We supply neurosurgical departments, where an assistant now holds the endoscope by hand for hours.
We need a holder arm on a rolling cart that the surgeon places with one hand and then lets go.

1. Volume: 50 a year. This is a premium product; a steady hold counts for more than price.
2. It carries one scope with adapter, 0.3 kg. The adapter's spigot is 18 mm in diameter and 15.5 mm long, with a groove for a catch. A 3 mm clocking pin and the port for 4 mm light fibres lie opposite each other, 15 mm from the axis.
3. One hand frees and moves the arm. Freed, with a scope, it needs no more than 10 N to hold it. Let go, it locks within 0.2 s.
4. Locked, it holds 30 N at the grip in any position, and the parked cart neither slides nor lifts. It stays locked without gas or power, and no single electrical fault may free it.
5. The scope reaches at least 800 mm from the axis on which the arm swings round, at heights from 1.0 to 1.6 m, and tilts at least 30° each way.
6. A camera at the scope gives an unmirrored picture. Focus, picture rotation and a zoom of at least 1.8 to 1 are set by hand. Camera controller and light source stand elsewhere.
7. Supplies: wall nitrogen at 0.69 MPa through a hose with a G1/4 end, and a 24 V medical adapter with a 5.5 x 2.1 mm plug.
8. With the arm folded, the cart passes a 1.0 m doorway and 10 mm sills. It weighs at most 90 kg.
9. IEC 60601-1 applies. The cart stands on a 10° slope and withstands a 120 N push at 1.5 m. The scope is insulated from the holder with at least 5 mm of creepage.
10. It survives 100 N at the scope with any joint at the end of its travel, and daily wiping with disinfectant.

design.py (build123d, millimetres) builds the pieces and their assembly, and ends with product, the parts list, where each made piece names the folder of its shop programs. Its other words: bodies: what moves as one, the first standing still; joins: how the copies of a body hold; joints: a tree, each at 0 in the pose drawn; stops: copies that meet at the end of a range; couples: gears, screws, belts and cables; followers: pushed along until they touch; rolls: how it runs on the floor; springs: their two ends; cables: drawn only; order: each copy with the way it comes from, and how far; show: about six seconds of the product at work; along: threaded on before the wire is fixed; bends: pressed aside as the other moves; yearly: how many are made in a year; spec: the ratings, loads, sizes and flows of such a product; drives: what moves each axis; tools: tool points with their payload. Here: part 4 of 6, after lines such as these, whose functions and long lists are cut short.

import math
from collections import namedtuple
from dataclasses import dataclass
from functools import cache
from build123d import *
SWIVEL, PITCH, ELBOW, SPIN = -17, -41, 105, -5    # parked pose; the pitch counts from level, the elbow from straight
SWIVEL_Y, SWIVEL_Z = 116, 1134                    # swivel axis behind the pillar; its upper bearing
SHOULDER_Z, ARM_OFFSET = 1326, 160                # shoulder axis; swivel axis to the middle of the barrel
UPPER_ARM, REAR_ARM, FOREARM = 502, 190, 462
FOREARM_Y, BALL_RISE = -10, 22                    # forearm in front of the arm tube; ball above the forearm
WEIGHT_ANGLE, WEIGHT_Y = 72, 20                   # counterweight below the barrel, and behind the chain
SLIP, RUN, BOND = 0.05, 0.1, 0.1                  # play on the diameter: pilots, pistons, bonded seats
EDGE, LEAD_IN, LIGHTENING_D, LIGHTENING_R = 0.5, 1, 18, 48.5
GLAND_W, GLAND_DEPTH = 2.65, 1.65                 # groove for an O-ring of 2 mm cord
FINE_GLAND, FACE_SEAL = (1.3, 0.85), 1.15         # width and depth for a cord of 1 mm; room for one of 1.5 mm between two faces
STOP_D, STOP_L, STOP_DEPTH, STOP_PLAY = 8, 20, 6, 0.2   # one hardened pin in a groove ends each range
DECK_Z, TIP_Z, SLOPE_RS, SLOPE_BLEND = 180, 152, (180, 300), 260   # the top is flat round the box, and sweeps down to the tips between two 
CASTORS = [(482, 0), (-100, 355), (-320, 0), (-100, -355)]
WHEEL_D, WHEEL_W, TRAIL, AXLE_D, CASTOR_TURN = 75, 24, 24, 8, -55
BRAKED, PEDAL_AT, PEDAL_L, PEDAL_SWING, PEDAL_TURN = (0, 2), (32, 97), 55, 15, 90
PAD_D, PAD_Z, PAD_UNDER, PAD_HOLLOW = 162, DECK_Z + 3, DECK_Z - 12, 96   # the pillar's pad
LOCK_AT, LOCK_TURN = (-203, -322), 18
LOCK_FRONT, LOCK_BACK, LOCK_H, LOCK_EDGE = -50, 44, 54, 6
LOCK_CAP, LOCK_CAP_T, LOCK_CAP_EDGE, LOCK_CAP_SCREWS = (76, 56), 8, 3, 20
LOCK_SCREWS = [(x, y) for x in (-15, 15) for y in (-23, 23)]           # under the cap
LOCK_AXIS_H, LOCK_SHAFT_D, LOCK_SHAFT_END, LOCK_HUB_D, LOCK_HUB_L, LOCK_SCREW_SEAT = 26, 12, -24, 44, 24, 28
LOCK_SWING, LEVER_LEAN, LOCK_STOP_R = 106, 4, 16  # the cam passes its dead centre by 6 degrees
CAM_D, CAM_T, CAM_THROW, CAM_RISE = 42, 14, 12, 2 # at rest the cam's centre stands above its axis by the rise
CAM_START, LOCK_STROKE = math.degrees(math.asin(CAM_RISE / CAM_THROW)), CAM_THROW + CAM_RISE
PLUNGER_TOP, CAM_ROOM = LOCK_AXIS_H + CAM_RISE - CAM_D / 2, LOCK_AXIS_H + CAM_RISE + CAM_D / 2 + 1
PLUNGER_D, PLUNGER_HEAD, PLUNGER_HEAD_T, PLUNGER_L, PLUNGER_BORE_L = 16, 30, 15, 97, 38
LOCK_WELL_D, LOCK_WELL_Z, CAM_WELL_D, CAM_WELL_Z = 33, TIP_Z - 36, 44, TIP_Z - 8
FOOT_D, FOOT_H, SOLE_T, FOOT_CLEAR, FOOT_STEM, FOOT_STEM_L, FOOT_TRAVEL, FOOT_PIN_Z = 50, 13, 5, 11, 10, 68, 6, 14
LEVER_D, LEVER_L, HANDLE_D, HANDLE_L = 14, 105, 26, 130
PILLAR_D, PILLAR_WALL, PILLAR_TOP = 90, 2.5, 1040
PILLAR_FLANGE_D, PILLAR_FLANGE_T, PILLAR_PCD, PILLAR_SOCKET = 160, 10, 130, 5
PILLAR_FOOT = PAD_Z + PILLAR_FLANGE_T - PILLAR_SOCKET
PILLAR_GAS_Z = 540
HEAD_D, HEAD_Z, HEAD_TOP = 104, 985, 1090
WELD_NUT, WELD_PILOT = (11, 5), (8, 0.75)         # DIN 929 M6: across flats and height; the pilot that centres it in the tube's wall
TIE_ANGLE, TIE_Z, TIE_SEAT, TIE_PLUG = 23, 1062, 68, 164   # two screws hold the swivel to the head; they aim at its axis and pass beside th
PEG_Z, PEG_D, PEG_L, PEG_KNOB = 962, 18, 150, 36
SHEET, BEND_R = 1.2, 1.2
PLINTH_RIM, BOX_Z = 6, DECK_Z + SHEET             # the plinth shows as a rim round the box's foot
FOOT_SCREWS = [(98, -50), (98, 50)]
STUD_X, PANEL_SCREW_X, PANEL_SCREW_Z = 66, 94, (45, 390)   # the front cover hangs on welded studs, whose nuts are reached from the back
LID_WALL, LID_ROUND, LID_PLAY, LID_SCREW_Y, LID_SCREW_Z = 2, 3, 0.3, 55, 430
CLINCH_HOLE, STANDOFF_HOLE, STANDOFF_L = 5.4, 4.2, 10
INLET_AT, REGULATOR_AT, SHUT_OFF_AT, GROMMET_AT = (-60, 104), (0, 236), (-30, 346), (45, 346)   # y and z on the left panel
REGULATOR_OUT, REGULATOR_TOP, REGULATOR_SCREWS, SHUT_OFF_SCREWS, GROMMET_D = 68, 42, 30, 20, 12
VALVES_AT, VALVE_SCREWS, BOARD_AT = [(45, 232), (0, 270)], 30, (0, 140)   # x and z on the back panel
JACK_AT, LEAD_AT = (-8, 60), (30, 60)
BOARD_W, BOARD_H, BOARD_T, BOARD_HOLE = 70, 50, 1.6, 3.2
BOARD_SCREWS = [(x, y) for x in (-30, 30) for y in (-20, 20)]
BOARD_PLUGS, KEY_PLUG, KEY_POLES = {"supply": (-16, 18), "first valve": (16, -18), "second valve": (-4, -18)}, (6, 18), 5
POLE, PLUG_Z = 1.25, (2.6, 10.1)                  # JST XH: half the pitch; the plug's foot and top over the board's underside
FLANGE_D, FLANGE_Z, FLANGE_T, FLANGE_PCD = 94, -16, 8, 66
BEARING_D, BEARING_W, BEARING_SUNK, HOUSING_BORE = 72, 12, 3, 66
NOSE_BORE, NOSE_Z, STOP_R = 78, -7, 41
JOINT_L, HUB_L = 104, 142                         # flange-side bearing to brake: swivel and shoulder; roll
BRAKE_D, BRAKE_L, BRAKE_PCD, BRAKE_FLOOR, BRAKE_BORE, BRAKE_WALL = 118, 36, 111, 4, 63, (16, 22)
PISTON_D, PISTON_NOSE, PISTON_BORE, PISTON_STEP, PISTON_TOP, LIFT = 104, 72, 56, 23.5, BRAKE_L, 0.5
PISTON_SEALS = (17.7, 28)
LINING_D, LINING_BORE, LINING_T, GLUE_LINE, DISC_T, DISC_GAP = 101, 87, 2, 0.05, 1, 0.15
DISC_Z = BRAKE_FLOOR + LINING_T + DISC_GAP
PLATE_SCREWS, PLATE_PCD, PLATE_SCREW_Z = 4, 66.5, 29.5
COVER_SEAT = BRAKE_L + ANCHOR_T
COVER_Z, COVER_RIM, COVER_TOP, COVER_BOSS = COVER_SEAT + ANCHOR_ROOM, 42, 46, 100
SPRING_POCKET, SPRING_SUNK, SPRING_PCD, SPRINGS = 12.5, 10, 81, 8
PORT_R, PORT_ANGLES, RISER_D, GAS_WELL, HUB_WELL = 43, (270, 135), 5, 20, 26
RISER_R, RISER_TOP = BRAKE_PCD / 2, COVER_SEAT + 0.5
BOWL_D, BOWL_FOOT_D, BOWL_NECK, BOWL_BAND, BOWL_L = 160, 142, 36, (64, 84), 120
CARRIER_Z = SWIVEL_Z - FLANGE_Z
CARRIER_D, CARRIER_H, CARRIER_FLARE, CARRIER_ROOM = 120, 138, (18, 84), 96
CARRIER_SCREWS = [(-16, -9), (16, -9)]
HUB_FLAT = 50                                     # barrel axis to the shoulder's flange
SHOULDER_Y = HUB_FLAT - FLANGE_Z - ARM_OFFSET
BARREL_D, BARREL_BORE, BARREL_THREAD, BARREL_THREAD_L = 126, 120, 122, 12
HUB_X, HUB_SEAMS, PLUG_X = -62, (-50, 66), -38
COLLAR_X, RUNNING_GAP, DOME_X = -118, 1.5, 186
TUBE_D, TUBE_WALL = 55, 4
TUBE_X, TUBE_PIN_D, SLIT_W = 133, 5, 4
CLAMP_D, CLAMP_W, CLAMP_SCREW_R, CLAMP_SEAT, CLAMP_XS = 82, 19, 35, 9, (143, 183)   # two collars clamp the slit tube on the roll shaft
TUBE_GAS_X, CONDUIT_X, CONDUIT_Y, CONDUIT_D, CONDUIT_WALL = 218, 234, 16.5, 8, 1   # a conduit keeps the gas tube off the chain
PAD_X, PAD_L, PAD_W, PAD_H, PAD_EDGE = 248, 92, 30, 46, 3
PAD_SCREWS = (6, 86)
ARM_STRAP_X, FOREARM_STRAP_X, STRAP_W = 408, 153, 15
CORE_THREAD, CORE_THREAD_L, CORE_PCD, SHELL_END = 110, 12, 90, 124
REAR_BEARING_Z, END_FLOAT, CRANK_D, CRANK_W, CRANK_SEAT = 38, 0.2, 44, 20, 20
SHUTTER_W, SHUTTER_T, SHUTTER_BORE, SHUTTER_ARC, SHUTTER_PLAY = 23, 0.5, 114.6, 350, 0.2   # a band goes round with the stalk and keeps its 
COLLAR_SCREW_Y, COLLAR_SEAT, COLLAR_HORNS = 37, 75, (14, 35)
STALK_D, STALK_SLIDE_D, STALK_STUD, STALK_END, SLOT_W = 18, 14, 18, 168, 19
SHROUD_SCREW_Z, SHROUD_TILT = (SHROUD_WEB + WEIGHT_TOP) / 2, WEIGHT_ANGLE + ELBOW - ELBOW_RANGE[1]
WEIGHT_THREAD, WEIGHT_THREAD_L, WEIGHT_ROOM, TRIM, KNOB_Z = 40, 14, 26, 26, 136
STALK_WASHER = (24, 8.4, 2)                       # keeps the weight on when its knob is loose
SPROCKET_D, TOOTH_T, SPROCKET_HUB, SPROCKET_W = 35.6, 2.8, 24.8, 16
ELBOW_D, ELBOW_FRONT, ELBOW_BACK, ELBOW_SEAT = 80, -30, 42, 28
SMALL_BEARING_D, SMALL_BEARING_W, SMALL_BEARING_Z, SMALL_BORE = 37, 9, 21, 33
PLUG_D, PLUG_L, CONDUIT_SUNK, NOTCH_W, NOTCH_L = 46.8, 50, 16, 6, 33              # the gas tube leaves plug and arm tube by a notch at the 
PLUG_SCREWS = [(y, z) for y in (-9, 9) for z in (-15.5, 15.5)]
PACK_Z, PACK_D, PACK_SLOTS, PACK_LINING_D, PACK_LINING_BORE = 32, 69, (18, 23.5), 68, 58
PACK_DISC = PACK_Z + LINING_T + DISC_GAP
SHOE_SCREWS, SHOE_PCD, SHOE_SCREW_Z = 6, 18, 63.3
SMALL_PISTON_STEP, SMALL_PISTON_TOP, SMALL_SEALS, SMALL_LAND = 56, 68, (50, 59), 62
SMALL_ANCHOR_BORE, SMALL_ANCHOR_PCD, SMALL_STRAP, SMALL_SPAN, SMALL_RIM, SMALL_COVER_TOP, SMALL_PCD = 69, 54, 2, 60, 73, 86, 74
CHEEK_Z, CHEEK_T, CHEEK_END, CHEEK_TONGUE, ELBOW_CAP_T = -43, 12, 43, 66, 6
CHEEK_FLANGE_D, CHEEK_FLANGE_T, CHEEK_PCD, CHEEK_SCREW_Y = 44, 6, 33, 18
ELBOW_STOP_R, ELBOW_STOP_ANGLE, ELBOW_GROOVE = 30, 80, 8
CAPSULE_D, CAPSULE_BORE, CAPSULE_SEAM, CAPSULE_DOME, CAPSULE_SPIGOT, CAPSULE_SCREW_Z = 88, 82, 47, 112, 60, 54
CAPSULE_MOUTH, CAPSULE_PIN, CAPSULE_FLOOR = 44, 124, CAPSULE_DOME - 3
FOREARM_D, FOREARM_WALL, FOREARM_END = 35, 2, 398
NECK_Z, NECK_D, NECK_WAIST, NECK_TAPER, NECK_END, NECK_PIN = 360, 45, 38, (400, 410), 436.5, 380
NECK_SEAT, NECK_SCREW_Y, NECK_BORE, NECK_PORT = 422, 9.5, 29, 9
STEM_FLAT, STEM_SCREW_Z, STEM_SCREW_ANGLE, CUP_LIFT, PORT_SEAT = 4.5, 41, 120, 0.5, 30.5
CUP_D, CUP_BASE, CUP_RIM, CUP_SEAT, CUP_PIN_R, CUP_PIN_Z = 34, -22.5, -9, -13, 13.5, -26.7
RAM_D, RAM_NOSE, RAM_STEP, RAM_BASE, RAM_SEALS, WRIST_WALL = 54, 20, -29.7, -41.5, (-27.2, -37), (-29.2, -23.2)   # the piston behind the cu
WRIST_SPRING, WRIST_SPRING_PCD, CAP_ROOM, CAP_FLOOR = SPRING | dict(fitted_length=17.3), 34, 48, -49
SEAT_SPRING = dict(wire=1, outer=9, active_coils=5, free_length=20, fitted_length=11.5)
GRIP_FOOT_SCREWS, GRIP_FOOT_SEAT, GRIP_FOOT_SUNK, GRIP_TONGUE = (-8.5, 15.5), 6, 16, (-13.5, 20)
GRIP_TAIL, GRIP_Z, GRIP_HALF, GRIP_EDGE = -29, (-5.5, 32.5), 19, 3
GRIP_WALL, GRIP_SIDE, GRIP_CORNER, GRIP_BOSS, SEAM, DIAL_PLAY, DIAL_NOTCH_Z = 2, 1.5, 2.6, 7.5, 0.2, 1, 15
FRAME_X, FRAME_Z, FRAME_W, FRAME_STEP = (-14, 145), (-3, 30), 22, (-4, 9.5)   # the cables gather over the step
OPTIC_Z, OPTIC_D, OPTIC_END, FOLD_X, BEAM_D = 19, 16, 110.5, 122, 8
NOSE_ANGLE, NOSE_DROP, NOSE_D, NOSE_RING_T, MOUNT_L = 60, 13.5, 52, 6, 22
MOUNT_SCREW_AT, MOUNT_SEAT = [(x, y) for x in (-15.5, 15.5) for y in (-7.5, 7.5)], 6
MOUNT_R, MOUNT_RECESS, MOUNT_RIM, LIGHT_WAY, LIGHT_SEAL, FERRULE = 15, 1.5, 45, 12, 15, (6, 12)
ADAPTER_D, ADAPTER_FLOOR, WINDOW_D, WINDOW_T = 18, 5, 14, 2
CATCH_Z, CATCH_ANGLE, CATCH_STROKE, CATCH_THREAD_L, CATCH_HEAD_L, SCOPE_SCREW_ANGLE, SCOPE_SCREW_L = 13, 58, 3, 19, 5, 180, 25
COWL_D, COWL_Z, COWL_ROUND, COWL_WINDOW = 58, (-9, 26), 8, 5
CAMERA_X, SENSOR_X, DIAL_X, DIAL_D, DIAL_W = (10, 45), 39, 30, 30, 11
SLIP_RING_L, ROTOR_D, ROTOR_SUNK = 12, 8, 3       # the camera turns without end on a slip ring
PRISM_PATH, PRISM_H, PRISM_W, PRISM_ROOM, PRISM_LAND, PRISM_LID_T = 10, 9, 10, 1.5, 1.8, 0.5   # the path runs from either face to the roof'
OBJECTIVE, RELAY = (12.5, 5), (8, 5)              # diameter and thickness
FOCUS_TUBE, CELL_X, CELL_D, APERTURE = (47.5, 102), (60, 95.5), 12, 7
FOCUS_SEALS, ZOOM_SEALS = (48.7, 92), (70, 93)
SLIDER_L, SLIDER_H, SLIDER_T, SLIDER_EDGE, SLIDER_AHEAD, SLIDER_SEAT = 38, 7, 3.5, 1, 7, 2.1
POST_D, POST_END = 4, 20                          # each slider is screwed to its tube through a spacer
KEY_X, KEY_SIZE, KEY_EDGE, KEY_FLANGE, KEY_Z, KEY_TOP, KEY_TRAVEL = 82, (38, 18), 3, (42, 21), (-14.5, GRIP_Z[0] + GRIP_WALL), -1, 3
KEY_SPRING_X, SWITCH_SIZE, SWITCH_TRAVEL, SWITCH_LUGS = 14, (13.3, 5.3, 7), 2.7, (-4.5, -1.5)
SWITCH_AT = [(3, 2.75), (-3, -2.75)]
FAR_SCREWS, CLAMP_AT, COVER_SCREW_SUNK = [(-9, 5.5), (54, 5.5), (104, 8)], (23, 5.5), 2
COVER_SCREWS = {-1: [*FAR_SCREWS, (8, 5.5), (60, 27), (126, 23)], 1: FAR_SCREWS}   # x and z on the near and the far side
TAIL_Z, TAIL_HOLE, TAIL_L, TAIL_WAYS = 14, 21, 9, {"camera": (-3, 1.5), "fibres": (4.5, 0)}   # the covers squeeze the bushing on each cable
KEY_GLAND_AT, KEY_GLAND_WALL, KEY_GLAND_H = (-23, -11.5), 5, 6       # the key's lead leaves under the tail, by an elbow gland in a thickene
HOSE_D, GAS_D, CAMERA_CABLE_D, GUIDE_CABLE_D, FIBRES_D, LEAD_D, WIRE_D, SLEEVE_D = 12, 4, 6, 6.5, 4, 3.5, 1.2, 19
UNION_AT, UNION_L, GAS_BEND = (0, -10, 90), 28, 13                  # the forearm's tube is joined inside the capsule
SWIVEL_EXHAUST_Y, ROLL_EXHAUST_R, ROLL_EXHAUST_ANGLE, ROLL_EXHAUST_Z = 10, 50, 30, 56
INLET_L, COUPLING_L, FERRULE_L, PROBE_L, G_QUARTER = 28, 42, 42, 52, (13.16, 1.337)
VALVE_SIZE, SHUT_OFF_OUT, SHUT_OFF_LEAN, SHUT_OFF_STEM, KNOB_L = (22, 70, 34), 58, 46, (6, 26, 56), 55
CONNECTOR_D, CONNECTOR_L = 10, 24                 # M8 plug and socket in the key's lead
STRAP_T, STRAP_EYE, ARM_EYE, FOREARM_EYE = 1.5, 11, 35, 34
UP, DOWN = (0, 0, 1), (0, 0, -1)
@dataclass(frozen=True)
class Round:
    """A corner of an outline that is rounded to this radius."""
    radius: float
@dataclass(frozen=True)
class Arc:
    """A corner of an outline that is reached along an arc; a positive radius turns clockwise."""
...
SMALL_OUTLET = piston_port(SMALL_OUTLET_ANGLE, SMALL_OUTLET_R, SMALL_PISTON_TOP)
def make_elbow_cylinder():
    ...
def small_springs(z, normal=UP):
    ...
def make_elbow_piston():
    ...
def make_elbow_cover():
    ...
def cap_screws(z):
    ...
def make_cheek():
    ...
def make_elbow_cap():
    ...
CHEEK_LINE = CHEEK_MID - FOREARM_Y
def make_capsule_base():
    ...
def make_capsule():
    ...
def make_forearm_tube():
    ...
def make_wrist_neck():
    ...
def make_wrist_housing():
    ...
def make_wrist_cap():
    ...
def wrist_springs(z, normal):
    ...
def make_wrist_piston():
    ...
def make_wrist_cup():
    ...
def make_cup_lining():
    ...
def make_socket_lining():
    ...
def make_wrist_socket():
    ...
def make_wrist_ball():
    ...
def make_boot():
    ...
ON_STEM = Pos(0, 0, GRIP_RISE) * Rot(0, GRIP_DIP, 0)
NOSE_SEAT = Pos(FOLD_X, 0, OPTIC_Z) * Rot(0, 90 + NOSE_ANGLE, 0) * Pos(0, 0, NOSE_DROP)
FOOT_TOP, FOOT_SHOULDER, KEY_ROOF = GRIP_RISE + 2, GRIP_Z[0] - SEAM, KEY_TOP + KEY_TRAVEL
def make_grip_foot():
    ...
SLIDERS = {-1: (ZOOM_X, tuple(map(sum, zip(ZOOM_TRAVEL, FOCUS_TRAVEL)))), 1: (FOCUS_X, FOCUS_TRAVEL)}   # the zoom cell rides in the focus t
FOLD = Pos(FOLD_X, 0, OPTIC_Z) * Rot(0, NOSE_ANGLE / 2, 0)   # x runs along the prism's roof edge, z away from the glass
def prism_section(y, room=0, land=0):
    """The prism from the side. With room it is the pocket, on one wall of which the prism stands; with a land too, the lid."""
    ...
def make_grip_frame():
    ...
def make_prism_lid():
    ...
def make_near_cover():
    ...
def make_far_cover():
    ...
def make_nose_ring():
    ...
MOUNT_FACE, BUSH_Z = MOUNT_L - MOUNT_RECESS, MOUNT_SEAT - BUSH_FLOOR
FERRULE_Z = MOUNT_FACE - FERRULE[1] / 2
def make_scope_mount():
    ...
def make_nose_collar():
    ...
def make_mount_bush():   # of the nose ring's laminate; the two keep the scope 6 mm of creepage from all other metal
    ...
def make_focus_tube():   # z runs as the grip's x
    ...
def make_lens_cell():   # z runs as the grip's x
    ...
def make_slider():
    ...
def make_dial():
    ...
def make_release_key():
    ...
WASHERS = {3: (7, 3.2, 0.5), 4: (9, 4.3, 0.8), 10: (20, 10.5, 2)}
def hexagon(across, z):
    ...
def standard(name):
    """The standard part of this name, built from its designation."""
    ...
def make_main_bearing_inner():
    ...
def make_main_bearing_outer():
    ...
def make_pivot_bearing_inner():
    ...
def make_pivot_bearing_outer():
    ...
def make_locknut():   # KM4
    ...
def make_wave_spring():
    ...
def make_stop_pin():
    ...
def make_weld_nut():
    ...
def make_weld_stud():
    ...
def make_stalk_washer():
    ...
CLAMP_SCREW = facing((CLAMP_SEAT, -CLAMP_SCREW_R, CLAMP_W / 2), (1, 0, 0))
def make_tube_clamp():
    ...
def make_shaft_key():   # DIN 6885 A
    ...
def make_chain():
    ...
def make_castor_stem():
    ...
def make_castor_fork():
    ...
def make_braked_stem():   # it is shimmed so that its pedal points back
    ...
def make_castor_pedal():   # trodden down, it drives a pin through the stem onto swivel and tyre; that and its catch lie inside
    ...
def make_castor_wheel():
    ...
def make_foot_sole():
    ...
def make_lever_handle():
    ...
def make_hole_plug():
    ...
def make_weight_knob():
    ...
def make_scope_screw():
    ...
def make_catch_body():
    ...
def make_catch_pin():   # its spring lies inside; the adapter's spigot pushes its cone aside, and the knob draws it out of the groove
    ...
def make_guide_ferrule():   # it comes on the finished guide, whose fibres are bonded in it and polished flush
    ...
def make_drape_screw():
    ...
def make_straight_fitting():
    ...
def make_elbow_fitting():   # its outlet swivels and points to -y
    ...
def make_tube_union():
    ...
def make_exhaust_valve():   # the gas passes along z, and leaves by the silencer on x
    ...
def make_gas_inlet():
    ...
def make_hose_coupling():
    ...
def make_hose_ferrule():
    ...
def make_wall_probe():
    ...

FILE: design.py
REGULATOR_AXIS = Pos(0, 0, REGULATOR_OUT) * Rot(-90, 0, 0)


def make_regulator():
    with BuildPart() as regulator:
        block(both(REGULATOR_SCREWS + 14), both(20), (0, 9))
        block(both(16), both(16), (9, REGULATOR_OUT))
        with Locations(REGULATOR_AXIS):   # drain, bowl, guard with its band, collar, body and the knob's spindle
            add(turned((0, -116), (10, -116), (10, -108), (51, -108, Round(4)), (53, -60), (58, -60, 1), (58, -50, 1), (55, -50), (55, -18), (60, -18, 1),
                       (60, 10, Round(4)), (42, 10), (42, REGULATOR_TOP - 6, Round(5)), (16, REGULATOR_TOP - 6), (16, REGULATOR_TOP + 8), (0, REGULATOR_TOP + 8)))
        with Locations((0, 26, REGULATOR_OUT)):   # gauge
            add(turned((0, 0), (12, 0), (12, 24), (30, 24, 2), (30, 36, EDGE), (26, 36), (26, 35), (0, 35)))
        for y in (-20, 20):
            rod(GAS_D, *both(20, y), Plane.XZ, (0, 28), Mode.SUBTRACT)
        for x in both(REGULATOR_SCREWS):
            rod(5, 0, 8.5, at=(x, 0), mode=Mode.SUBTRACT)
    return regulator.part


def make_regulator_knob():
    with BuildPart() as knob:
        revolve(half_section((16 + RUN, 0), (32, 0, LEAD_IN), (30, 24, Round(3)), (0, 24), (0, 8.1), (16 + RUN, 8.1)), Axis.Z)
        with PolarLocations(16.5, 12):
            Cylinder(2, 48, mode=Mode.SUBTRACT)
    return knob.part


def make_shut_off_valve():
    with BuildPart() as valve:
        extrude(rounded_box(both(30), both(26), 3), 40, dir=UP)
        rod(14, 40, SHUT_OFF_OUT)
        for x in both(SHUT_OFF_SCREWS):
            rod(4, 0, 8.5, at=(x, 0), mode=Mode.SUBTRACT)
        rod(GAS_D, 4, 13, Plane.XZ, (0, 28), Mode.SUBTRACT)
        rod(GAS_D, -15, -6, Plane.YZ, (0, 28), Mode.SUBTRACT)
    return valve.part


SHUT_OFF_ARM = Pos(0, 0, 5) * Rot(SHUT_OFF_LEAN - 90, 0, 0)


def make_shut_off_lever():
    with BuildPart() as lever:
        revolve(half_section((14 + RUN, -10), (22, -10, LEAD_IN), (22, 12, Round(6)), (0, 12), (0, 0.1), (14 + RUN, 0.1)), Axis.Z)
        rod(SHUT_OFF_STEM[0], 0, SHUT_OFF_STEM[2], Plane(SHUT_OFF_ARM))
    return lever.part


def make_shut_off_handle():
    d, start, end = SHUT_OFF_STEM
    return turned((d, start), (12, start, Round(2)), (21, start + 30, Round(60)), (17, start + 48, Round(7)), (0, start + 48), (0, end), (d, end))


def make_solenoid_valve():
    w, h, out = VALVE_SIZE
    with BuildPart() as valve:
        block(both(w), both(h - 26), (0, out - 10))
        extrude(rounded_box(both(w), (-h / 2 - 13, 13 - h / 2), 2), out, dir=UP)
        for y in both(VALVE_SCREWS):
            rod(4, 0, 8.5, at=(0, y), mode=Mode.SUBTRACT)
        rod(GAS_D, -w / 2, -2, Plane.YZ, (8, 14), Mode.SUBTRACT)
        rod(GAS_D, 13 - h / 2, 22 - h / 2, Plane.XZ, (0, 14), Mode.SUBTRACT)
    return valve.part


def grommet(wall):
    return turned((6, -wall - 1.5), (GROMMET_D + 2.5, -wall - 1.5, LEAD_IN), (GROMMET_D + 2.5, -wall), (GROMMET_D, -wall), (GROMMET_D, 0), (16, 0), (16, 2, Round(1)), (6, 2))


def make_grommet():
    return grommet(SHEET)


def make_pillar_grommet():
    return grommet(PILLAR_WALL + 0.5)


def board_plug(poles):
    """JST XHP with so many poles."""
    span = 2 * POLE * (poles - 1)
    with BuildPart() as plug:
        block(both(span + 3.2), (-2.5, 1.5), PLUG_Z)
        block(both(span + 4.8), (-2.5, 1.5), (PLUG_Z[1] - 1.2, PLUG_Z[1]))
        for k in range(poles):
            rod(WIRE_D, *PLUG_Z, at=(2 * POLE * k - span / 2, 0), mode=Mode.SUBTRACT)
    return plug.part


def make_board_plug():
    return board_plug(2)


def make_key_plug():
    return board_plug(KEY_POLES)


def make_tail_bushing():
    inside = -GRIP_WALL - 1.2
    with BuildPart() as bushing:
        revolve(half_section((0, 0), (TAIL_HOLE + 3, 0), (SLEEVE_D + 1, TAIL_L, Round(1)), (0, TAIL_L)), Axis.Z)
        block(both(TAIL_HOLE), both(TAIL_HOLE), (-GRIP_WALL, 0))
        block(both(TAIL_HOLE + 2), both(TAIL_HOLE + 2), (inside, -GRIP_WALL))
        for (y, z), d in zip(TAIL_WAYS.values(), (CAMERA_CABLE_D, FIBRES_D)):
            rod(d, inside, TAIL_L, at=(-y, z), mode=Mode.SUBTRACT)
    return bushing.part


def make_key_gland():   # its outlet swivels and points to -y
    with BuildPart() as gland:
        rod(6, -KEY_GLAND_WALL, 0)
        extrude(hexagon(8, 0), 2)
        revolve(half_section((0, 2), (8, 2), (8, KEY_GLAND_H + 4, Round(2.5)), (0, KEY_GLAND_H + 4)), Axis.Z)
        rod(6, 0, 8, Plane.XZ, (0, KEY_GLAND_H))
        rod(7.5, 8, 14, Plane.XZ, (0, KEY_GLAND_H))
        rod(LEAD_D, -KEY_GLAND_WALL, KEY_GLAND_H, mode=Mode.SUBTRACT)
        rod(LEAD_D, -2, 14, Plane.XZ, (0, KEY_GLAND_H), Mode.SUBTRACT)
    return gland.part


def make_camera_head():
    d, (rear, front) = OPTIC_D - SLIP, CAMERA_X
    return turned((0, rear + ROTOR_SUNK), (ROTOR_D + BOND, rear + ROTOR_SUNK), (ROTOR_D + BOND, rear), (d, rear, EDGE), (d, front, EDGE), (BEAM_D + 1, front),
                  (BEAM_D + 1, SENSOR_X), (0, SENSOR_X))


SLIP_RING_END = FRAME_STEP[0] + SLIP_RING_L


def make_slip_ring():
    d, floor = OPTIC_D - SLIP, SLIP_RING_END - ROTOR_SUNK
    return turned((0, FRAME_STEP[0]), (d, FRAME_STEP[0], EDGE), (d, SLIP_RING_END, EDGE), (ROTOR_D + RUN, SLIP_RING_END), (ROTOR_D + RUN, floor), (0, floor))


def make_slip_rotor():   # its leads are soldered into the camera
    start, end = SLIP_RING_END - ROTOR_SUNK + RUN, CAMERA_X[0] + ROTOR_SUNK
    return turned((0, start), (ROTOR_D, start), (ROTOR_D, end, 0.3), (0, end))


def make_slider_post():
    return plain_ring(POST_D, 2.7, POST_END - OPTIC_D / 2)


def make_zoom_post():
    return plain_ring(POST_D, 2.7, POST_END - CELL_D / 2)


def achromat(d, thick):
    """Its flatter face lies at z = 0."""
    return turned((0, 0), (d, 0), (d, thick - 1), (0, thick, Arc(-(d ** 2 / 4 + 1) / 2)))


def make_objective():
    return achromat(*OBJECTIVE)


def make_lens():
    return achromat(*RELAY)


def make_roof_prism():
    with BuildPart() as prism:
        extrude(prism_section(0), PRISM_W / 2, both=True)
        for side in (-1, 1):
            split(bisect_by=Plane((0, 0, 0), z_dir=(0, side, 1)), keep=Keep.BOTTOM)
    return prism.part


def make_window():
    return turned((0, 0), (WINDOW_D, 0), (WINDOW_D, WINDOW_T), (0, WINDOW_T))


def make_key_switch():
    length, width, high = SWITCH_SIZE
    with BuildPart() as switch:
        block(both(length), both(width), (0, high))
        block(both(3.1), both(1.4), (0, 2 * SWITCH_TRAVEL), Mode.SUBTRACT)
        for x in SWITCH_LUGS:   # potted once their wires are soldered on
            block(both(0.9, x), (width / 2, width / 2 + 3.5), both(0.5, high / 2))
    return switch.part


def make_switch_button():
    with BuildPart() as button:
        block(both(2.9), both(1.2), (-SWITCH_TRAVEL, SWITCH_TRAVEL - 0.2))
    return button.part


def strap(d, eye):
    """Wraps a tube, and holds the cables in an eye at this distance along +x."""
    touch = math.degrees(math.acos((d / 2 - STRAP_EYE) / eye))
    with BuildPart() as band:
        for grow, mode in ((STRAP_T, Mode.ADD), (0, Mode.SUBTRACT)):
            big, small = d / 2 + grow, STRAP_EYE + grow
            (x, y, _), (u, v, _) = polar(big, touch), polar(small, touch)
            loop = [(x, y), (-big, 0, Arc(-big)), (x, -y, Arc(-big)), (eye + u, -v), (eye + u, v, Arc(-small))]
            extrude(outline(loop), STRAP_W / 2, both=True, mode=mode)
    return band.part


def make_arm_strap():
    return strap(TUBE_D, ARM_EYE)


def make_forearm_strap():
    return strap(FOREARM_D, FOREARM_EYE)


def make_cable_tie():
    return turned((20, -STRAP_W / 2), (26, -STRAP_W / 2, Round(1)), (26, STRAP_W / 2, Round(1)), (20, STRAP_W / 2))


def make_guide_coupling():
    return turned((GUIDE_CABLE_D, -22), (10, -22), (12, -12), (12, 18), (10, 22), (GUIDE_CABLE_D, 22))


def make_lead_plug():
    return turned((LEAD_D, -CONNECTOR_L), (6, -CONNECTOR_L), (CONNECTOR_D, -14), (CONNECTOR_D, 0, EDGE), (8, 0), (8, 5, EDGE), (0, 5), (0, -8), (LEAD_D, -8))


def make_lead_socket():
    return turned((8, 0), (CONNECTOR_D, 0, EDGE), (CONNECTOR_D, 14), (6, CONNECTOR_L), (LEAD_D, CONNECTOR_L), (LEAD_D, 10), (0, 10), (0, 6), (8, 6))


def make_camera_plug():
    return turned((CAMERA_CABLE_D, 0), (12, 0), (18, 16), (38, 26, Round(6)), (40, 80, Round(6)), (30, 88), (30, 108, 2), (0, 108), (0, 20), (CAMERA_CABLE_D, 20))


def make_light_plug():
    return turned((GUIDE_CABLE_D, 0), (12, 0), (18, 25), (18, 55), (10, 55), (10, 85, EDGE), (0, 85), (0, 20), (GUIDE_CABLE_D, 20))


# ---------------------------------------------------------------- where the pieces lie

ALONG_X, ALONG_Y, FLIP, ORIGIN = Rot(0, 90, 0), Rot(-90, 0, 0), Rot(180, 0, 0), Pos()


def lift(z):
    return Pos(0, 0, z)


def each(frames, places):
    """Every place in every frame."""
    return [frame * place for frame in frames for place in places]


COLUMN = Pos(0, SWIVEL_Y, 0) * Rot(0, 0, SWIVEL)
ARM = COLUMN * Pos(0, -ARM_OFFSET, SHOULDER_Z) * Rot(0, -PITCH, 0)
FORE = ARM * Pos(UPPER_ARM, 0, 0) * Rot(0, -ELBOW, 0)
WRIST = FORE * Pos(FOREARM, FOREARM_Y, BALL_RISE)
STEM = WRIST * Rot(0, 0, SPIN)
GRIP = STEM * ON_STEM


def on_arm(x):
    return ARM * Pos(x, 0, 0) * ALONG_X


def on_optic(x):
    return GRIP * Pos(x, 0, OPTIC_Z) * ALONG_X


BOX = lift(BOX_Z)
FORKS = [Pos(*at) * Rot(0, 0, CASTOR_TURN) for at in CASTORS]
WHEELS = each(FORKS, [Pos(TRAIL, 0, WHEEL_D / 2) * ALONG_Y])
PLAIN = [k for k in range(len(CASTORS)) if k not in BRAKED]
BRAKED_STEMS = [Pos(*CASTORS[k]) * Rot(0, 0, PEDAL_TURN) for k in BRAKED]
PEDALS = each(BRAKED_STEMS, [Pos(PEDAL_AT[0], 0, PEDAL_AT[1])])
LOCK_AXIS = LOCK * lift(LOCK_AXIS_H) * ALONG_Y
LEVER = LOCK_AXIS * around(1, 2 * LEVER_SEAT, LEVER_Z, -90 - LEVER_LEAN)[0]
CAM = LOCK_AXIS * Rot(0, 0, CAM_START)
PLUNGER = LOCK * lift(PLUNGER_TOP - PLUNGER_L)
FOOT = LOCK * lift(FOOT_CLEAR - TIP_Z)
SIDES = [BOX, BOX * Rot(0, 0, 180)]
FRONT, BACK = each(SIDES, [Pos(0, -FRONT_Y, 0) * Rot(90, 0, 0)])
STUDS = [FRONT * facing((s * STUD_X, z, 0), DOWN) for s in (-1, 1) for z in PANEL_SCREW_Z]
BOARD = BACK * Pos(*BOARD_AT, SHEET - STANDOFF_L) * FLIP
VALVES = [BACK * Pos(*at, 0) * Rot(0, 180, 0) for at in VALVES_AT]
JACK, LEAD_GLAND = (BACK * Pos(*at, SHEET) for at in (JACK_AT, LEAD_AT))
INLET, REGULATOR, SHUT_OFF, GAS_GROMMET = (Plane((-SIDE_X, y, BOX_Z + z), x_dir=(0, -1, 0), z_dir=(-1, 0, 0)).location
                                           for y, z in (INLET_AT, REGULATOR_AT, SHUT_OFF_AT, GROMMET_AT))
REGULATOR_KNOB, SHUT_OFF_HUB = REGULATOR * REGULATOR_AXIS * lift(REGULATOR_TOP), SHUT_OFF * lift(SHUT_OFF_OUT)
PEG = around(1, PILLAR_D, PEG_Z, -90)[0]

# Swivel, shoulder and roll, in this order.
HOUSINGS = [Pos(0, SWIVEL_Y, SWIVEL_Z) * FLIP, COLUMN * Pos(0, SHOULDER_Y, SHOULDER_Z) * ALONG_Y, on_arm(HUB_X)]
SHAFTS = [COLUMN * lift(SWIVEL_Z) * FLIP, ARM * Pos(0, HUB_FLAT - FLANGE_Z, 0) * ALONG_Y, on_arm(HUB_X)]
LENGTHS = [JOINT_L, JOINT_L, HUB_L]
BRAKES = [housing * lift(length) for housing, length in zip(HOUSINGS, LENGTHS)]
SHAFT_ENDS = [shaft * lift(length) for shaft, length in zip(SHAFTS, LENGTHS)]
MAIN_BEARINGS = [housing * lift(z) for housing, length in zip(HOUSINGS, LENGTHS) for z in (0, length - BEARING_SUNK - BEARING_W)]
TIE_SEATS = each(HOUSINGS[:1], tie_places(TIE_SEAT))
CARRIER, COLLAR = COLUMN * lift(CARRIER_Z), on_arm(-REAR_ARM)

DRUM = ARM * Pos(-REAR_ARM, 0, 0) * ALONG_Y
CRANK = DRUM * Rot(0, 0, WEIGHT_ANGLE)
STALK = CRANK * lift(WEIGHT_Y) * ALONG_X * Rot(0, 0, 90)
SHROUD_SCREW = STALK * around(1, STALK_SLIDE_D - SLIP + 2 * 12, SHROUD_SCREW_Z, 90)[0]
KNOB = STALK * around(1, STALK_SLIDE_D - SLIP + 2 * KNOB_L, KNOB_Z)[0]
PIVOT, CHEEK, FORE_AXIS = ARM * Pos(UPPER_ARM, 0, 0) * ALONG_Y, FORE * ALONG_Y, FORE * Pos(0, FOREARM_Y, 0) * ALONG_X
PACK = PIVOT * elbow_brake_side()
PIVOT_BEARINGS = [DRUM * lift(ELBOW_FRONT), DRUM * lift(REAR_BEARING_Z), PIVOT * lift(ELBOW_FRONT), PIVOT * lift(SMALL_BEARING_Z)]
CLAMPS = [on_arm(x) for x in CLAMP_XS]
SNOUT = GRIP * NOSE_SEAT
MOUNT = SNOUT * lift(NOSE_RING_T)
OPTIC = on_optic(0)
CATCH, SCOPE_SCREW = (MOUNT * around(1, d, CATCH_Z, angle)[0] for d, angle in ((COWL_D, CATCH_ANGLE), (ADAPTER_D + 2 * SCOPE_SCREW_L, SCOPE_SCREW_ANGLE)))
MOUNT_SCREWS = [MOUNT * Pos(xy) for xy in MOUNT_SCREW_AT]
FERRULE_SCREW = MOUNT * around(1, 2 * (MOUNT_R + 8) + FERRULE[0], FERRULE_Z, 90)[0]
SLIDER_SEATS = [GRIP * Plane((x, side * (POST_END - SLIP / 2), OPTIC_Z), x_dir=(1, 0, 0), z_dir=(0, side, 0)).location for side, (x, _) in SLIDERS.items()]
TAIL = GRIP * Plane((GRIP_TAIL, 0, TAIL_Z), x_dir=(0, -1, 0), z_dir=(-1, 0, 0)).location
SWITCH = GRIP * Pos(KEY_X, 0, KEY_ROOF) * Rot(0, 0, 180)
SWITCHES = [SWITCH * Pos(*xy, 0) for xy in SWITCH_AT]
KEY_GLAND = GRIP * Plane((*KEY_GLAND_AT, GRIP_Z[0]), x_dir=(0, 1, 0), z_dir=DOWN).location
STEM_SCREW = STEM * around(1, 2 * (STEM_FLAT + 12), STEM_SCREW_Z, STEM_SCREW_ANGLE)[0]

# Swivel, shoulder, roll and elbow. The roll's fittings are straight, the others are elbows.
INLETS = [*each(BRAKES, [piston_port(PORT_ANGLES[0])]), PACK * SMALL_INLET]
OUTLETS = [*each(BRAKES, [piston_port(PORT_ANGLES[1])]), PACK * SMALL_OUTLET]
WRIST_PORT, UNION = WRIST * facing((-PORT_SEAT, 0, -BALL_RISE), (-1, 0, 0)), FORE_AXIS * Pos(UNION_AT)
EXHAUSTS = [BRAKES[0] * Plane((0, SWIVEL_EXHAUST_Y, RISER_TOP + GAS_BEND), x_dir=(1, 0, 0), z_dir=(0, -1, 0)).location,
            BRAKES[2] * Rot(0, 0, ROLL_EXHAUST_ANGLE) * Plane((ROLL_EXHAUST_R, 0, ROLL_EXHAUST_Z), x_dir=(-1, 0, 0), z_dir=(0, -1, 0)).location]
SPRING_SEATS = each(BRAKES, bolt_circle(SPRINGS, SPRING_PCD, PISTON_TOP - SPRING_SUNK, start=180 / SPRINGS))
ELBOW_SPRING_SEATS = each([PACK], small_springs(SMALL_PISTON_TOP - SPRING_SUNK))
WRIST_SPRING_SEATS, SEAT_SPRING_SEAT = each([WRIST], wrist_springs(CAP_FLOOR, UP)), WRIST * lift(CUP_BASE - SEAT_SPRING["fitted_length"])
STOP_PINS = [*each(SHAFTS, [Pos(-STOP_R, 0, FLANGE_Z - STOP_DEPTH)]), CHEEK * Pos(polar(ELBOW_STOP_R, ELBOW_STOP_ANGLE, CHEEK_Z)),
             *each([LOCK_AXIS], bolt_circle(2, 2 * LOCK_STOP_R, LOCK_HUB_Z - STOP_DEPTH))]
KEY_SPRINGS = [GRIP * Pos(KEY_X + x, 0, KEY_TOP) for x in (-KEY_SPRING_X, KEY_SPRING_X)]


def at(frame, x=0, y=0, z=0):
    return [round(c, 3) for c in (frame * Pos(x, y, z)).position]


def way(frame, x=0, y=0, z=1):
    return [round(c, 6) for c in ((frame * Pos(x, y, z)).position - frame.position).normalized()]


# Loose things that hang on hose and cables; z points along the lead.
HOSE_END = facing((-92, -176, 962), (-0.8, 0, -0.6))
CAMERA_PLUG, LIGHT_PLUG = facing((60, -122, 695), DOWN), facing((-25, -62, 740), DOWN)
SLEEVE_TIE = (338, 22, 2)
TIES = [FORE * facing((200, 15, -180), (-1, 0, 0)), facing((2, -10, 1170), (-1, 0, -0.1)), facing((-82, -10, 1145), (-0.3, 0, -1)),
        FORE * facing(SLEEVE_TIE, (-0.55, 0.05, -0.85))]
GUIDE_COUPLING = FORE * facing((292, 24, -100), (-0.45, 0, -0.9))
CONNECTOR = FORE * facing((290, 37, -104), (-0.45, 0, -0.9))
STRAPS = [on_arm(ARM_STRAP_X), FORE_AXIS * lift(FOREARM_STRAP_X + STRAP_W / 2 - 2)]

if __name__ == "__main__":
    def put(piece, places):
        return [place * piece for place in places]

    assembly = Compound(children=[
        ORIGIN * make_base(),  # Base-1
        *put(make_castor_stem(), [FORKS[k] for k in PLAIN]),  # Castor stem
        *put(make_castor_fork(), [FORKS[k] for k in PLAIN]),  # Castor fork
        *put(make_castor_wheel(), [WHEELS[k] for k in PLAIN]),  # Castor wheel
        *put(make_braked_stem(), BRAKED_STEMS),  # Braked stem
        *put(make_castor_fork(), [FORKS[k] for k in BRAKED]),  # Braked fork
        *put(make_castor_wheel(), [WHEELS[k] for k in BRAKED]),  # Braked wheel
        *put(make_castor_pedal(), PEDALS),  # Castor pedal
        LOCK * make_lock_housing(),  # Lock housing-1
        *put(standard("Lock screw"), [LOCK * Pos(*xy, LOCK_SCREW_SEAT) for xy in LOCK_SCREWS]),  # Lock screw
        LOCK * lift(LOCK_H) * make_lock_cap(),  # Lock cap-1
        *put(standard("Lock cap screw"), each([LOCK], lock_cap_screws(LOCK_H + LOCK_CAP_T))),  # Lock cap screw

        LOCK_AXIS * make_lock_shaft(),  # Lock shaft-1
        CAM * Pos(-CAM_THROW, 0, 0) * make_lock_cam(),  # Lock cam-1
        CAM * Pos(0, -15, 0) * ALONG_Y * standard("Cam pin"),  # Cam pin-1
        LEVER * make_lock_lever(),  # Lock lever-1
        LOCK_AXIS * lift(LEVER_Z + (LEVER_D - SLIP) / 2 + 5) * standard("Lever screw"),  # Lever screw-1
        LEVER * lift(LEVER_L) * make_lever_handle(),  # Lever handle-1
        PLUNGER * make_lock_plunger(),  # Lock plunger-1
        FOOT * make_lock_foot(),  # Lock foot-1
        FOOT * make_foot_sole(),  # Foot sole-1
        PLUNGER * Pos(-PLUNGER_D / 2, 0, FOOT_PIN_Z) * ALONG_X * standard("Foot pin"),  # Foot pin-1
        FOOT * lift(FOOT_H) * make_foot_spring(),  # Foot spring-1
        Pos(*LOCK_AT, LOCK_WELL_Z) * make_lock_spring(),  # Lock spring-1

        lift(PAD_Z) * make_pillar_flange(),  # Pillar flange-1
        lift(PILLAR_FOOT) * make_pillar_tube(),  # Pillar tube-1
        around(1, PILLAR_D, PILLAR_GAS_Z, 90)[0] * make_pillar_grommet(),  # Pillar grommet-1
        *put(standard("Pillar washer"), bolt_circle(6, PILLAR_PCD, PAD_Z + PILLAR_FLANGE_T, start=30)),  # Pillar washer
        *put(standard("Pillar bolt"), bolt_circle(6, PILLAR_PCD, PAD_Z + PILLAR_FLANGE_T + WASHERS[10][2], start=30)),  # Pillar bolt
        *put(make_weld_nut(), each(head_screws(2 * inner_wall(WELD_NUT[0])), [FLIP])),  # Weld nut
        lift(HEAD_Z) * make_pillar_head(),  # Pillar head-1
        *put(standard("Head screw"), head_screws(HEAD_D - 2 * EDGE)),  # Head screw
        PEG * make_hose_peg(),  # Hose peg-1
        around(1, PILLAR_D, PEG_Z, 90)[0] * standard("Peg screw"),  # Peg screw-1
        lift(DECK_Z) * make_box_plinth(),  # Box plinth-1
        SIDES[0] * make_right_panel(),  # Right panel-1
        SIDES[1] * make_left_panel(),  # Left panel-1
        FRONT * make_front_cover(),  # Front cover-1
        BACK * make_back_panel(),  # Back panel-1
        *put(make_weld_stud(), STUDS),  # Weld stud
        *put(standard("Cover washer"), each(STUDS, [lift(SHEET)])),  # Cover washer
        *put(standard("Cover nut"), each(STUDS, [lift(SHEET + WASHERS[4][2])])),  # Cover nut
        BOX * make_box_lid(),  # Box lid-1
        *put(standard("Clinch nut"), [panel * place for panel, back in zip(SIDES, (1, -1)) for place in (
            *[facing((PANEL_SCREW_X, back * (FRONT_Y - SHEET), z), (0, -back, 0)) for z in PANEL_SCREW_Z],
            *[facing((SIDE_X - SHEET, y, LID_SCREW_Z), (-1, 0, 0)) for y in (-LID_SCREW_Y, LID_SCREW_Y)])]),  # Clinch nut
        *put(standard("Panel screw"), [BACK * Pos(s * PANEL_SCREW_X, z, SHEET) for s in (-1, 1) for z in PANEL_SCREW_Z]),  # Panel screw
        *put(standard("Panel screw"), each(SIDES, LID_SCREWS)),  # Panel screw
        *put(standard("Panel screw"), [SHUT_OFF * facing((x, 0, -SHEET), DOWN) for x in both(SHUT_OFF_SCREWS)]),  # Panel screw
        *put(standard("Panel screw"), each(VALVES, [facing((0, y, -SHEET), DOWN) for y in both(VALVE_SCREWS)])),  # Panel screw
        *put(standard("Box screw"), each(SIDES, [Pos(*xy, SHEET) for xy in FOOT_SCREWS])),  # Box screw
        *put(standard("Box screw"), [REGULATOR * facing((x, 0, -SHEET), DOWN) for x in both(REGULATOR_SCREWS)]),  # Box screw
        INLET * make_gas_inlet(),  # Gas inlet-1
        INLET * lift(-SHEET) * FLIP * standard("Inlet nut"),  # Inlet nut-1
        INLET * lift(INLET_L) * make_hose_coupling(),  # Hose coupling-1
        *put(make_hose_ferrule(), [INLET * lift(INLET_L + COUPLING_L), HOSE_END]),  # Hose ferrule
        HOSE_END * lift(FERRULE_L) * FLIP * make_wall_probe(),  # Wall probe-1
        REGULATOR * make_regulator(),  # Regulator-1
        REGULATOR_KNOB * make_regulator_knob(),  # Regulator knob-1
        SHUT_OFF * make_shut_off_valve(),  # Shut-off valve-1
        SHUT_OFF_HUB * make_shut_off_lever(),  # Shut-off lever-1
        SHUT_OFF_HUB * SHUT_OFF_ARM * make_shut_off_handle(),  # Shut-off handle-1
        *put(make_solenoid_valve(), VALVES),  # Solenoid valve
        GAS_GROMMET * make_grommet(),  # Grommet-1
        LEAD_GLAND * standard("Lead gland"),  # Lead gland-1
        LEAD_GLAND * lift(-SHEET) * FLIP * standard("Gland nut"),  # Gland nut-1
        JACK * standard("Supply jack"),  # Supply jack-1
        JACK * lift(-SHEET) * FLIP * standard("Jack nut"),  # Jack nut-1
        BOARD * make_control_board(),  # Control board-1
        *put(make_board_plug(), [BOARD * Pos(*xy) for xy in BOARD_PLUGS.values()]),  # Board plug
        BOARD * Pos(*KEY_PLUG) * make_key_plug(),  # Key plug-1
        *put(standard("Standoff"), [BOARD * Pos(*xy, -STANDOFF_L) for xy in BOARD_SCREWS]),  # Standoff
        *put(standard("Board screw"), [BOARD * Pos(*xy, BOARD_T) for xy in BOARD_SCREWS]),  # Board screw

        HOUSINGS[0] * make_swivel_housing(),  # Swivel housing-1
        HOUSINGS[0] * lift(BOWL_L) * make_swivel_lid(),  # Swivel lid-1
        *put(standard("Tie screw"), TIE_SEATS),  # Tie screw
        *put(make_hole_plug(), each(HOUSINGS[:1], tie_places(TIE_PLUG))),  # Hole plug
        CARRIER * make_carrier(),  # Carrier-1
        *put(standard("Carrier screw"), [CARRIER * facing((*xy, CARRIER_ROOM), DOWN) for xy in CARRIER_SCREWS]),  # Carrier screw
        HOUSINGS[1] * make_shoulder_housing(),  # Shoulder housing-1
        HOUSINGS[1] * lift(SHOULDER_SEAM) * make_shoulder_cap(),  # Shoulder cap-1
        HOUSINGS[2] * make_arm_hub(),  # Arm hub-1
        *put(make_joint_shaft(), SHAFTS[:2]),  # Joint shaft
        SHAFTS[2] * make_roll_shaft(),  # Roll shaft-1
        *put(standard("Flange screw"), each(SHAFTS, bolt_circle(4, FLANGE_PCD, FLANGE_Z + FLANGE_T, start=45))),  # Flange screw
        *put(make_stop_pin(), STOP_PINS),  # Stop pin
        *put(make_main_bearing_inner(), MAIN_BEARINGS),  # Main bearing inner
        *put(make_main_bearing_outer(), MAIN_BEARINGS),  # Main bearing outer
        *put(make_joint_sleeve(), each(SHAFTS[:2], [lift(BEARING_W)])),  # Joint sleeve
        SHAFTS[2] * lift(BEARING_W) * make_roll_sleeve(),  # Roll sleeve-1
        *put(make_disc_spacer(), each(SHAFT_ENDS, [lift(-BEARING_SUNK)])),  # Disc spacer
        *put(make_brake_disc(), each(SHAFT_ENDS, [lift(DISC_Z)])),  # Brake disc
        *put(make_ring_nut(), each(SHAFT_ENDS, [lift(DISC_Z + DISC_T)])),  # Ring nut
        *put(make_brake_cylinder(), BRAKES),  # Brake cylinder
        *put(make_brake_floor(), BRAKES),  # Brake floor
        *put(make_brake_lining(), each(BRAKES, [lift(BRAKE_FLOOR + GLUE_LINE), lift(DISC_Z + DISC_T)])),  # Brake lining
        *put(make_pressure_plate(), BRAKES),  # Pressure plate
        *put(standard("Plate screw"), each(BRAKES, bolt_circle(PLATE_SCREWS, PLATE_PCD, PLATE_SCREW_Z, start=45))),  # Plate screw
        *put(make_brake_piston(), BRAKES),  # Brake piston
        *put(standard("Nose seal"), each(BRAKES, [lift(PISTON_SEALS[0] + GLAND_W / 2)])),  # Nose seal
        *put(standard("Piston seal"), each(BRAKES, [lift(PISTON_SEALS[1] + GLAND_W / 2)])),  # Piston seal
        *put(make_brake_spring(), SPRING_SEATS),  # Brake spring
        *put(make_brake_cover(), BRAKES),  # Brake cover
        *put(make_brake_anchor(), each(BRAKES, [lift(BRAKE_L)])),  # Brake anchor
        *put(standard("Anchor screw"), each(BRAKES, bolt_circle(2, SPRING_PCD, COVER_SEAT))),  # Anchor screw
        *put(standard("Brake screw"), each(BRAKES, bolt_circle(6, BRAKE_PCD, COVER_RIM))),  # Brake screw
        *put(make_straight_fitting(), [INLETS[2], OUTLETS[2], WRIST_PORT]),  # Straight fitting
        *put(make_elbow_fitting(), [ports[k] for k in (0, 1, 3) for ports in (INLETS, OUTLETS)]),  # Elbow fitting
        UNION * make_tube_union(),  # Tube union-1
        *put(make_exhaust_valve(), EXHAUSTS),  # Exhaust valve

        on_arm(HUB_SEAMS[0]) * FLIP * make_rear_sleeve(),  # Rear sleeve-1
        on_arm(HUB_SEAMS[1]) * make_barrel_sleeve(),  # Barrel sleeve-1
        on_arm(DOME_X) * make_barrel_dome(),  # Barrel dome-1
        *put(standard("Screw plug"), [HOUSINGS[2] * around(1, BARREL_D - 1, PLUG_X - HUB_X, -90)[0], COLLAR * around(1, BARREL_D - 1, *COLLAR_PLUG)[0]]),  # Screw plug
        on_arm(TUBE_X) * make_arm_tube(),  # Arm tube-1
        *put(make_tube_clamp(), CLAMPS),  # Tube clamp
        *put(standard("Clamp screw"), each(CLAMPS, [CLAMP_SCREW])),  # Clamp screw
        on_arm(0) * around(1, TUBE_D, TAIL_SCREW_X, 90)[0] * standard("Tube screw"),  # Tube screw-1
        on_arm(0) * around(1, TUBE_D - 12.4, PLUG_PIN_X, -90)[0] * standard("Tube pin"),  # Tube pin-1
        on_arm(CONDUIT_X) * Pos(0, CONDUIT_Y, 0) * make_conduit(),  # Conduit-1
        ARM * Pos(PAD_X, 0, 0) * make_rest_pad(),  # Rest pad-1
        *put(standard("Pad screw"), [ARM * Pos(PAD_X + x, 0, TUBE_D / 2 + 8) for x in PAD_SCREWS]),  # Pad screw
        COLLAR * make_collar(),  # Collar-1
        *put(standard("Collar screw"), [COLLAR * Pos(0, y, COLLAR_SEAT) for y in (-COLLAR_SCREW_Y, COLLAR_SCREW_Y)]),  # Collar screw
        DRUM * make_drum_housing(),  # Drum housing-1
        DRUM * make_front_weight(),  # Front weight-1
        DRUM * make_back_core(),  # Back core-1
        *put(standard("Core screw"), each([DRUM], bolt_circle(4, CORE_PCD, CORE_END, start=45))),  # Core screw
        DRUM * make_back_shell(),  # Back shell-1
        CRANK * make_rear_shaft(),  # Rear shaft-1
        *put(make_pivot_bearing_inner(), PIVOT_BEARINGS),  # Pivot bearing inner
        *put(make_pivot_bearing_outer(), PIVOT_BEARINGS),  # Pivot bearing outer
        *put(make_pivot_spacer(), [CRANK * lift(-SMALL_BEARING_Z), CHEEK * lift(-SMALL_BEARING_Z), CHEEK * lift(SPROCKET_W / 2)]),  # Pivot spacer
        *put(make_sprocket(), [CRANK, CHEEK]),  # Sprocket
        *put(make_shaft_key(), [CRANK, CHEEK]),  # Shaft key
        DRUM * make_chain(),  # Chain-1
        CRANK * lift(WEIGHT_Y - SHUTTER_W / 2) * Rot(0, 0, 180) * make_shutter(),  # Shutter-1
        STALK * make_stalk(),  # Stalk-1
        STALK * make_weight_sleeve(),  # Weight sleeve-1
        SHROUD_SCREW * standard("Sleeve screw"),  # Sleeve screw-1
        STALK * make_counterweight(),  # Counterweight-1
        STALK * make_trim_weight(),  # Trim weight-1
        STALK * lift(STALK_END) * make_stalk_washer(),  # Stalk washer-1
        STALK * lift(STALK_END + STALK_WASHER[2]) * standard("Stalk screw"),  # Stalk screw-1
        KNOB * make_weight_knob(),  # Weight knob-1

        on_arm(TUBE_END - PLUG_L) * make_elbow_plug(),  # Elbow plug-1
        *put(standard("Plug screw"), [on_arm(TUBE_END - PLUG_L) * facing((*xy, 0), DOWN) for xy in PLUG_SCREWS]),  # Plug screw
        PIVOT * make_elbow_housing(),  # Elbow housing-1
        CHEEK * make_elbow_shaft(),  # Elbow shaft-1
        PIVOT * lift(WAVE_SEAT) * make_wave_spring(),  # Wave spring-1
        CHEEK * lift(SMALL_BEARING_Z + SMALL_BEARING_W) * make_pack_spacer(),  # Pack spacer-1
        CHEEK * lift(PACK_DISC) * make_elbow_disc(),  # Elbow disc-1
        *put(make_elbow_lining(), each([PACK], [lift(PACK_Z + GLUE_LINE), lift(PACK_DISC + DISC_T)])),  # Elbow lining
        CHEEK * lift(PACK_DISC + DISC_T) * make_locknut(),  # Locknut-1
        PACK * make_elbow_shoe(),  # Elbow shoe-1
        *put(standard("Plate screw"), each([PACK], bolt_circle(SHOE_SCREWS, SHOE_PCD, SHOE_SCREW_Z))),  # Plate screw
        PACK * make_elbow_cylinder(),  # Elbow cylinder-1
        PACK * make_elbow_piston(),  # Elbow piston-1
        PACK * lift(SMALL_SEALS[0] + GLAND_W / 2) * standard("Elbow nose seal"),  # Elbow nose seal-1
        PACK * lift(SMALL_SEALS[1] + GLAND_W / 2) * standard("Elbow piston seal"),  # Elbow piston seal-1
        PACK * make_elbow_cover(),  # Elbow cover-1
        *put(make_elbow_spring(), ELBOW_SPRING_SEATS),  # Elbow spring
        PACK * lift(SMALL_PISTON_TOP) * make_elbow_anchor(),  # Elbow anchor-1
        *put(standard("Elbow anchor screw"), each([PACK], bolt_circle(2, SMALL_ANCHOR_PCD, SMALL_COVER_SEAT))),  # Elbow anchor screw
        *put(standard("Elbow screw"), each([PACK], bolt_circle(6, SMALL_PCD, SMALL_RIM))),  # Elbow screw
        CHEEK * make_cheek(),  # Cheek-1
        *put(standard("Short screw"), each([CHEEK], bolt_circle(6, CHEEK_PCD, CHEEK_Z, DOWN, 30))),  # Short screw
        CHEEK * make_elbow_cap(),  # Elbow cap-1
        *put(standard("Cap screw"), each([CHEEK], cap_screws(CHEEK_Z - ELBOW_CAP_T))),  # Cap screw

        FORE_AXIS * make_capsule_base(),  # Capsule base-1
        *put(standard("Flange screw"), [FORE_AXIS * Pos(x, CHEEK_LINE, CHEEK_END + 8) for x in (-CHEEK_SCREW_Y, CHEEK_SCREW_Y)]),  # Flange screw
        FORE_AXIS * make_capsule(),  # Capsule-1
        *put(standard("Capsule screw"), each([FORE_AXIS], around(3, CAPSULE_D - 0.4, CAPSULE_SCREW_Z, 90))),  # Capsule screw
        FORE_AXIS * lift(CAPSULE_DOME) * make_forearm_tube(),  # Forearm tube-1
        FORE_AXIS * around(1, FOREARM_D - 2 * FOREARM_WALL, CAPSULE_PIN, 90)[0] * standard("Capsule pin"),  # Capsule pin-1
        FORE_AXIS * around(1, FOREARM_D - FOREARM_WALL - 1, NECK_PIN, 90)[0] * standard("Neck pin"),  # Neck pin-1
        FORE_AXIS * make_wrist_neck(),  # Wrist neck-1
        *put(standard("Neck screw"), [FORE_AXIS * facing((0, y, NECK_SEAT), DOWN) for y in (-NECK_SCREW_Y, NECK_SCREW_Y)]),  # Neck screw
        WRIST * make_wrist_housing(),  # Wrist housing-1
        WRIST * make_wrist_cap(),  # Wrist cap-1
        WRIST * make_wrist_cup(),  # Wrist cup-1
        WRIST * make_wrist_piston(),  # Wrist piston-1
        WRIST * lift(RAM_SEALS[0] + GLAND_W / 2) * standard("Cup nose seal"),  # Cup nose seal-1
        WRIST * lift(RAM_SEALS[1] + GLAND_W / 2) * standard("Cup seal"),  # Cup seal-1
        *put(make_wrist_spring(), WRIST_SPRING_SEATS),  # Wrist spring
        SEAT_SPRING_SEAT * make_seat_spring(),  # Seat spring-1
        WRIST * Pos(CUP_PIN_R, 0, CUP_PIN_Z) * standard("Cup pin"),  # Cup pin-1
        WRIST * make_cup_lining(),  # Cup lining-1
        WRIST * make_wrist_socket(),  # Wrist socket-1
        WRIST * make_socket_lining(),  # Socket lining-1
        WRIST * make_boot(),  # Boot-1
        STEM * Rot(0, 0, STEM_SCREW_ANGLE - 90) * make_wrist_ball(),  # Wrist ball-1

        STEM * make_grip_foot(),  # Grip foot-1
        STEM_SCREW * standard("Stem screw"),  # Stem screw-1
        *put(standard("Short screw"), [GRIP * facing((x, 0, FRAME_Z[0] - GRIP_FOOT_SEAT), DOWN) for x in GRIP_FOOT_SCREWS]),  # Short screw
        GRIP * make_grip_frame(),  # Grip frame-1
        GRIP * make_near_cover(),  # Near cover-1
        GRIP * make_far_cover(),  # Far cover-1
        *put(standard("Cover screw"), [GRIP * facing((x, s * (GRIP_HALF - COVER_SCREW_SUNK), z), (0, s, 0)) for s, places in COVER_SCREWS.items() for x, z in places]),  # Cover screw
        GRIP * facing((CLAMP_AT[0], -GRIP_HALF, CLAMP_AT[1]), (0, -1, 0)) * make_drape_screw(),  # Drape screw-1
        TAIL * make_tail_bushing(),  # Tail bushing-1
        KEY_GLAND * make_key_gland(),  # Key gland-1
        SNOUT * make_nose_collar(),  # Nose collar-1
        SNOUT * make_nose_ring(),  # Nose ring-1
        MOUNT * make_scope_mount(),  # Scope mount-1
        *put(make_mount_bush(), MOUNT_SCREWS),  # Mount bush
        *put(standard("Mount washer"), each(MOUNT_SCREWS, [lift(MOUNT_SEAT)])),  # Mount washer
        *put(standard("Mount screw"), each(MOUNT_SCREWS, [lift(MOUNT_SEAT + WASHERS[3][2])])),  # Mount screw
        *put(standard("Mount seal"), [SNOUT * lift(FACE_SEAL / 2), MOUNT * lift(-FACE_SEAL / 2)]),  # Mount seal
        SCOPE_SCREW * make_scope_screw(),  # Scope screw-1
        CATCH * make_catch_body(),  # Catch body-1
        CATCH * make_catch_pin(),  # Catch pin-1
        MOUNT * Pos(0, -MOUNT_R, MOUNT_FACE - 6) * standard("Scope pin"),  # Scope pin-1
        MOUNT * Pos(0, MOUNT_R, MOUNT_FACE - FERRULE[1]) * make_guide_ferrule(),  # Guide ferrule-1
        FERRULE_SCREW * standard("Ferrule screw"),  # Ferrule screw-1
        MOUNT * lift(ADAPTER_FLOOR - WINDOW_T) * make_window(),  # Window-1
        GRIP * FOLD * make_roof_prism(),  # Roof prism-1
        GRIP * FOLD * Pos(0, FRAME_W / 2 + GLUE_LINE + PRISM_LID_T, 0) * Rot(90, 0, 0) * make_prism_lid(),  # Prism lid-1
        OPTIC * make_focus_tube(),  # Focus tube-1
        on_optic(FOCUS_TUBE[1] - OBJECTIVE[1] + 1) * make_objective(),  # Objective-1
        OPTIC * make_lens_cell(),  # Lens cell-1
        on_optic(CELL_X[0] + RELAY[1]) * FLIP * make_lens(),  # Lens-1
        *put(standard("Focus seal"), [on_optic(x + FINE_GLAND[0] / 2) for x in FOCUS_SEALS]),  # Focus seal

        *put(standard("Zoom seal"), [on_optic(x + FINE_GLAND[0] / 2) for x in ZOOM_SEALS]),  # Zoom seal
        SLIDER_SEATS[0] * FLIP * make_zoom_post(),  # Zoom post-1
        SLIDER_SEATS[1] * FLIP * make_slider_post(),  # Slider post-1
        *put(make_slider(), SLIDER_SEATS),  # Slider
        SLIDER_SEATS[0] * lift(SLIDER_SEAT) * standard("Slider screw"),  # Slider screw-1
        SLIDER_SEATS[1] * lift(SLIDER_SEAT) * standard("Focus screw"),  # Focus screw-1
        OPTIC * make_camera_head(),  # Camera head-1
        OPTIC * make_slip_ring(),  # Slip ring-1
        OPTIC * make_slip_rotor(),  # Slip rotor-1
        on_optic(FRAME_STEP[0] + SLIP_RING_L / 2) * around(1, OPTIC_D - SLIP + 6, 0, 180)[0] * standard("Ring screw"),  # Ring screw-1
        on_optic(DIAL_X) * make_dial(),  # Dial-1
        on_optic(DIAL_X + DIAL_W / 2) * around(1, OPTIC_D - SLIP + 12, 0, 180)[0] * standard("Dial screw"),  # Dial screw-1
        on_optic(DIAL_X + DIAL_W + FACE_SEAL / 2) * standard("Dial ring"),  # Dial ring-1
        GRIP * Pos(KEY_X, 0, 0) * make_release_key(),  # Release key-1
        *put(make_key_spring(), KEY_SPRINGS),  # Key spring
        *put(make_key_switch(), SWITCHES),  # Key switch
        *put(make_switch_button(), SWITCHES),  # Switch button

        STRAPS[0] * make_arm_strap(),  # Arm strap-1
        STRAPS[1] * make_forearm_strap(),  # Forearm strap-1
        *put(make_cable_tie(), TIES),  # Cable tie
        GUIDE_COUPLING * make_guide_coupling(),  # Guide coupling-1
        CONNECTOR * make_lead_plug(),  # Lead plug-1
        CONNECTOR * make_lead_socket(),  # Lead socket-1
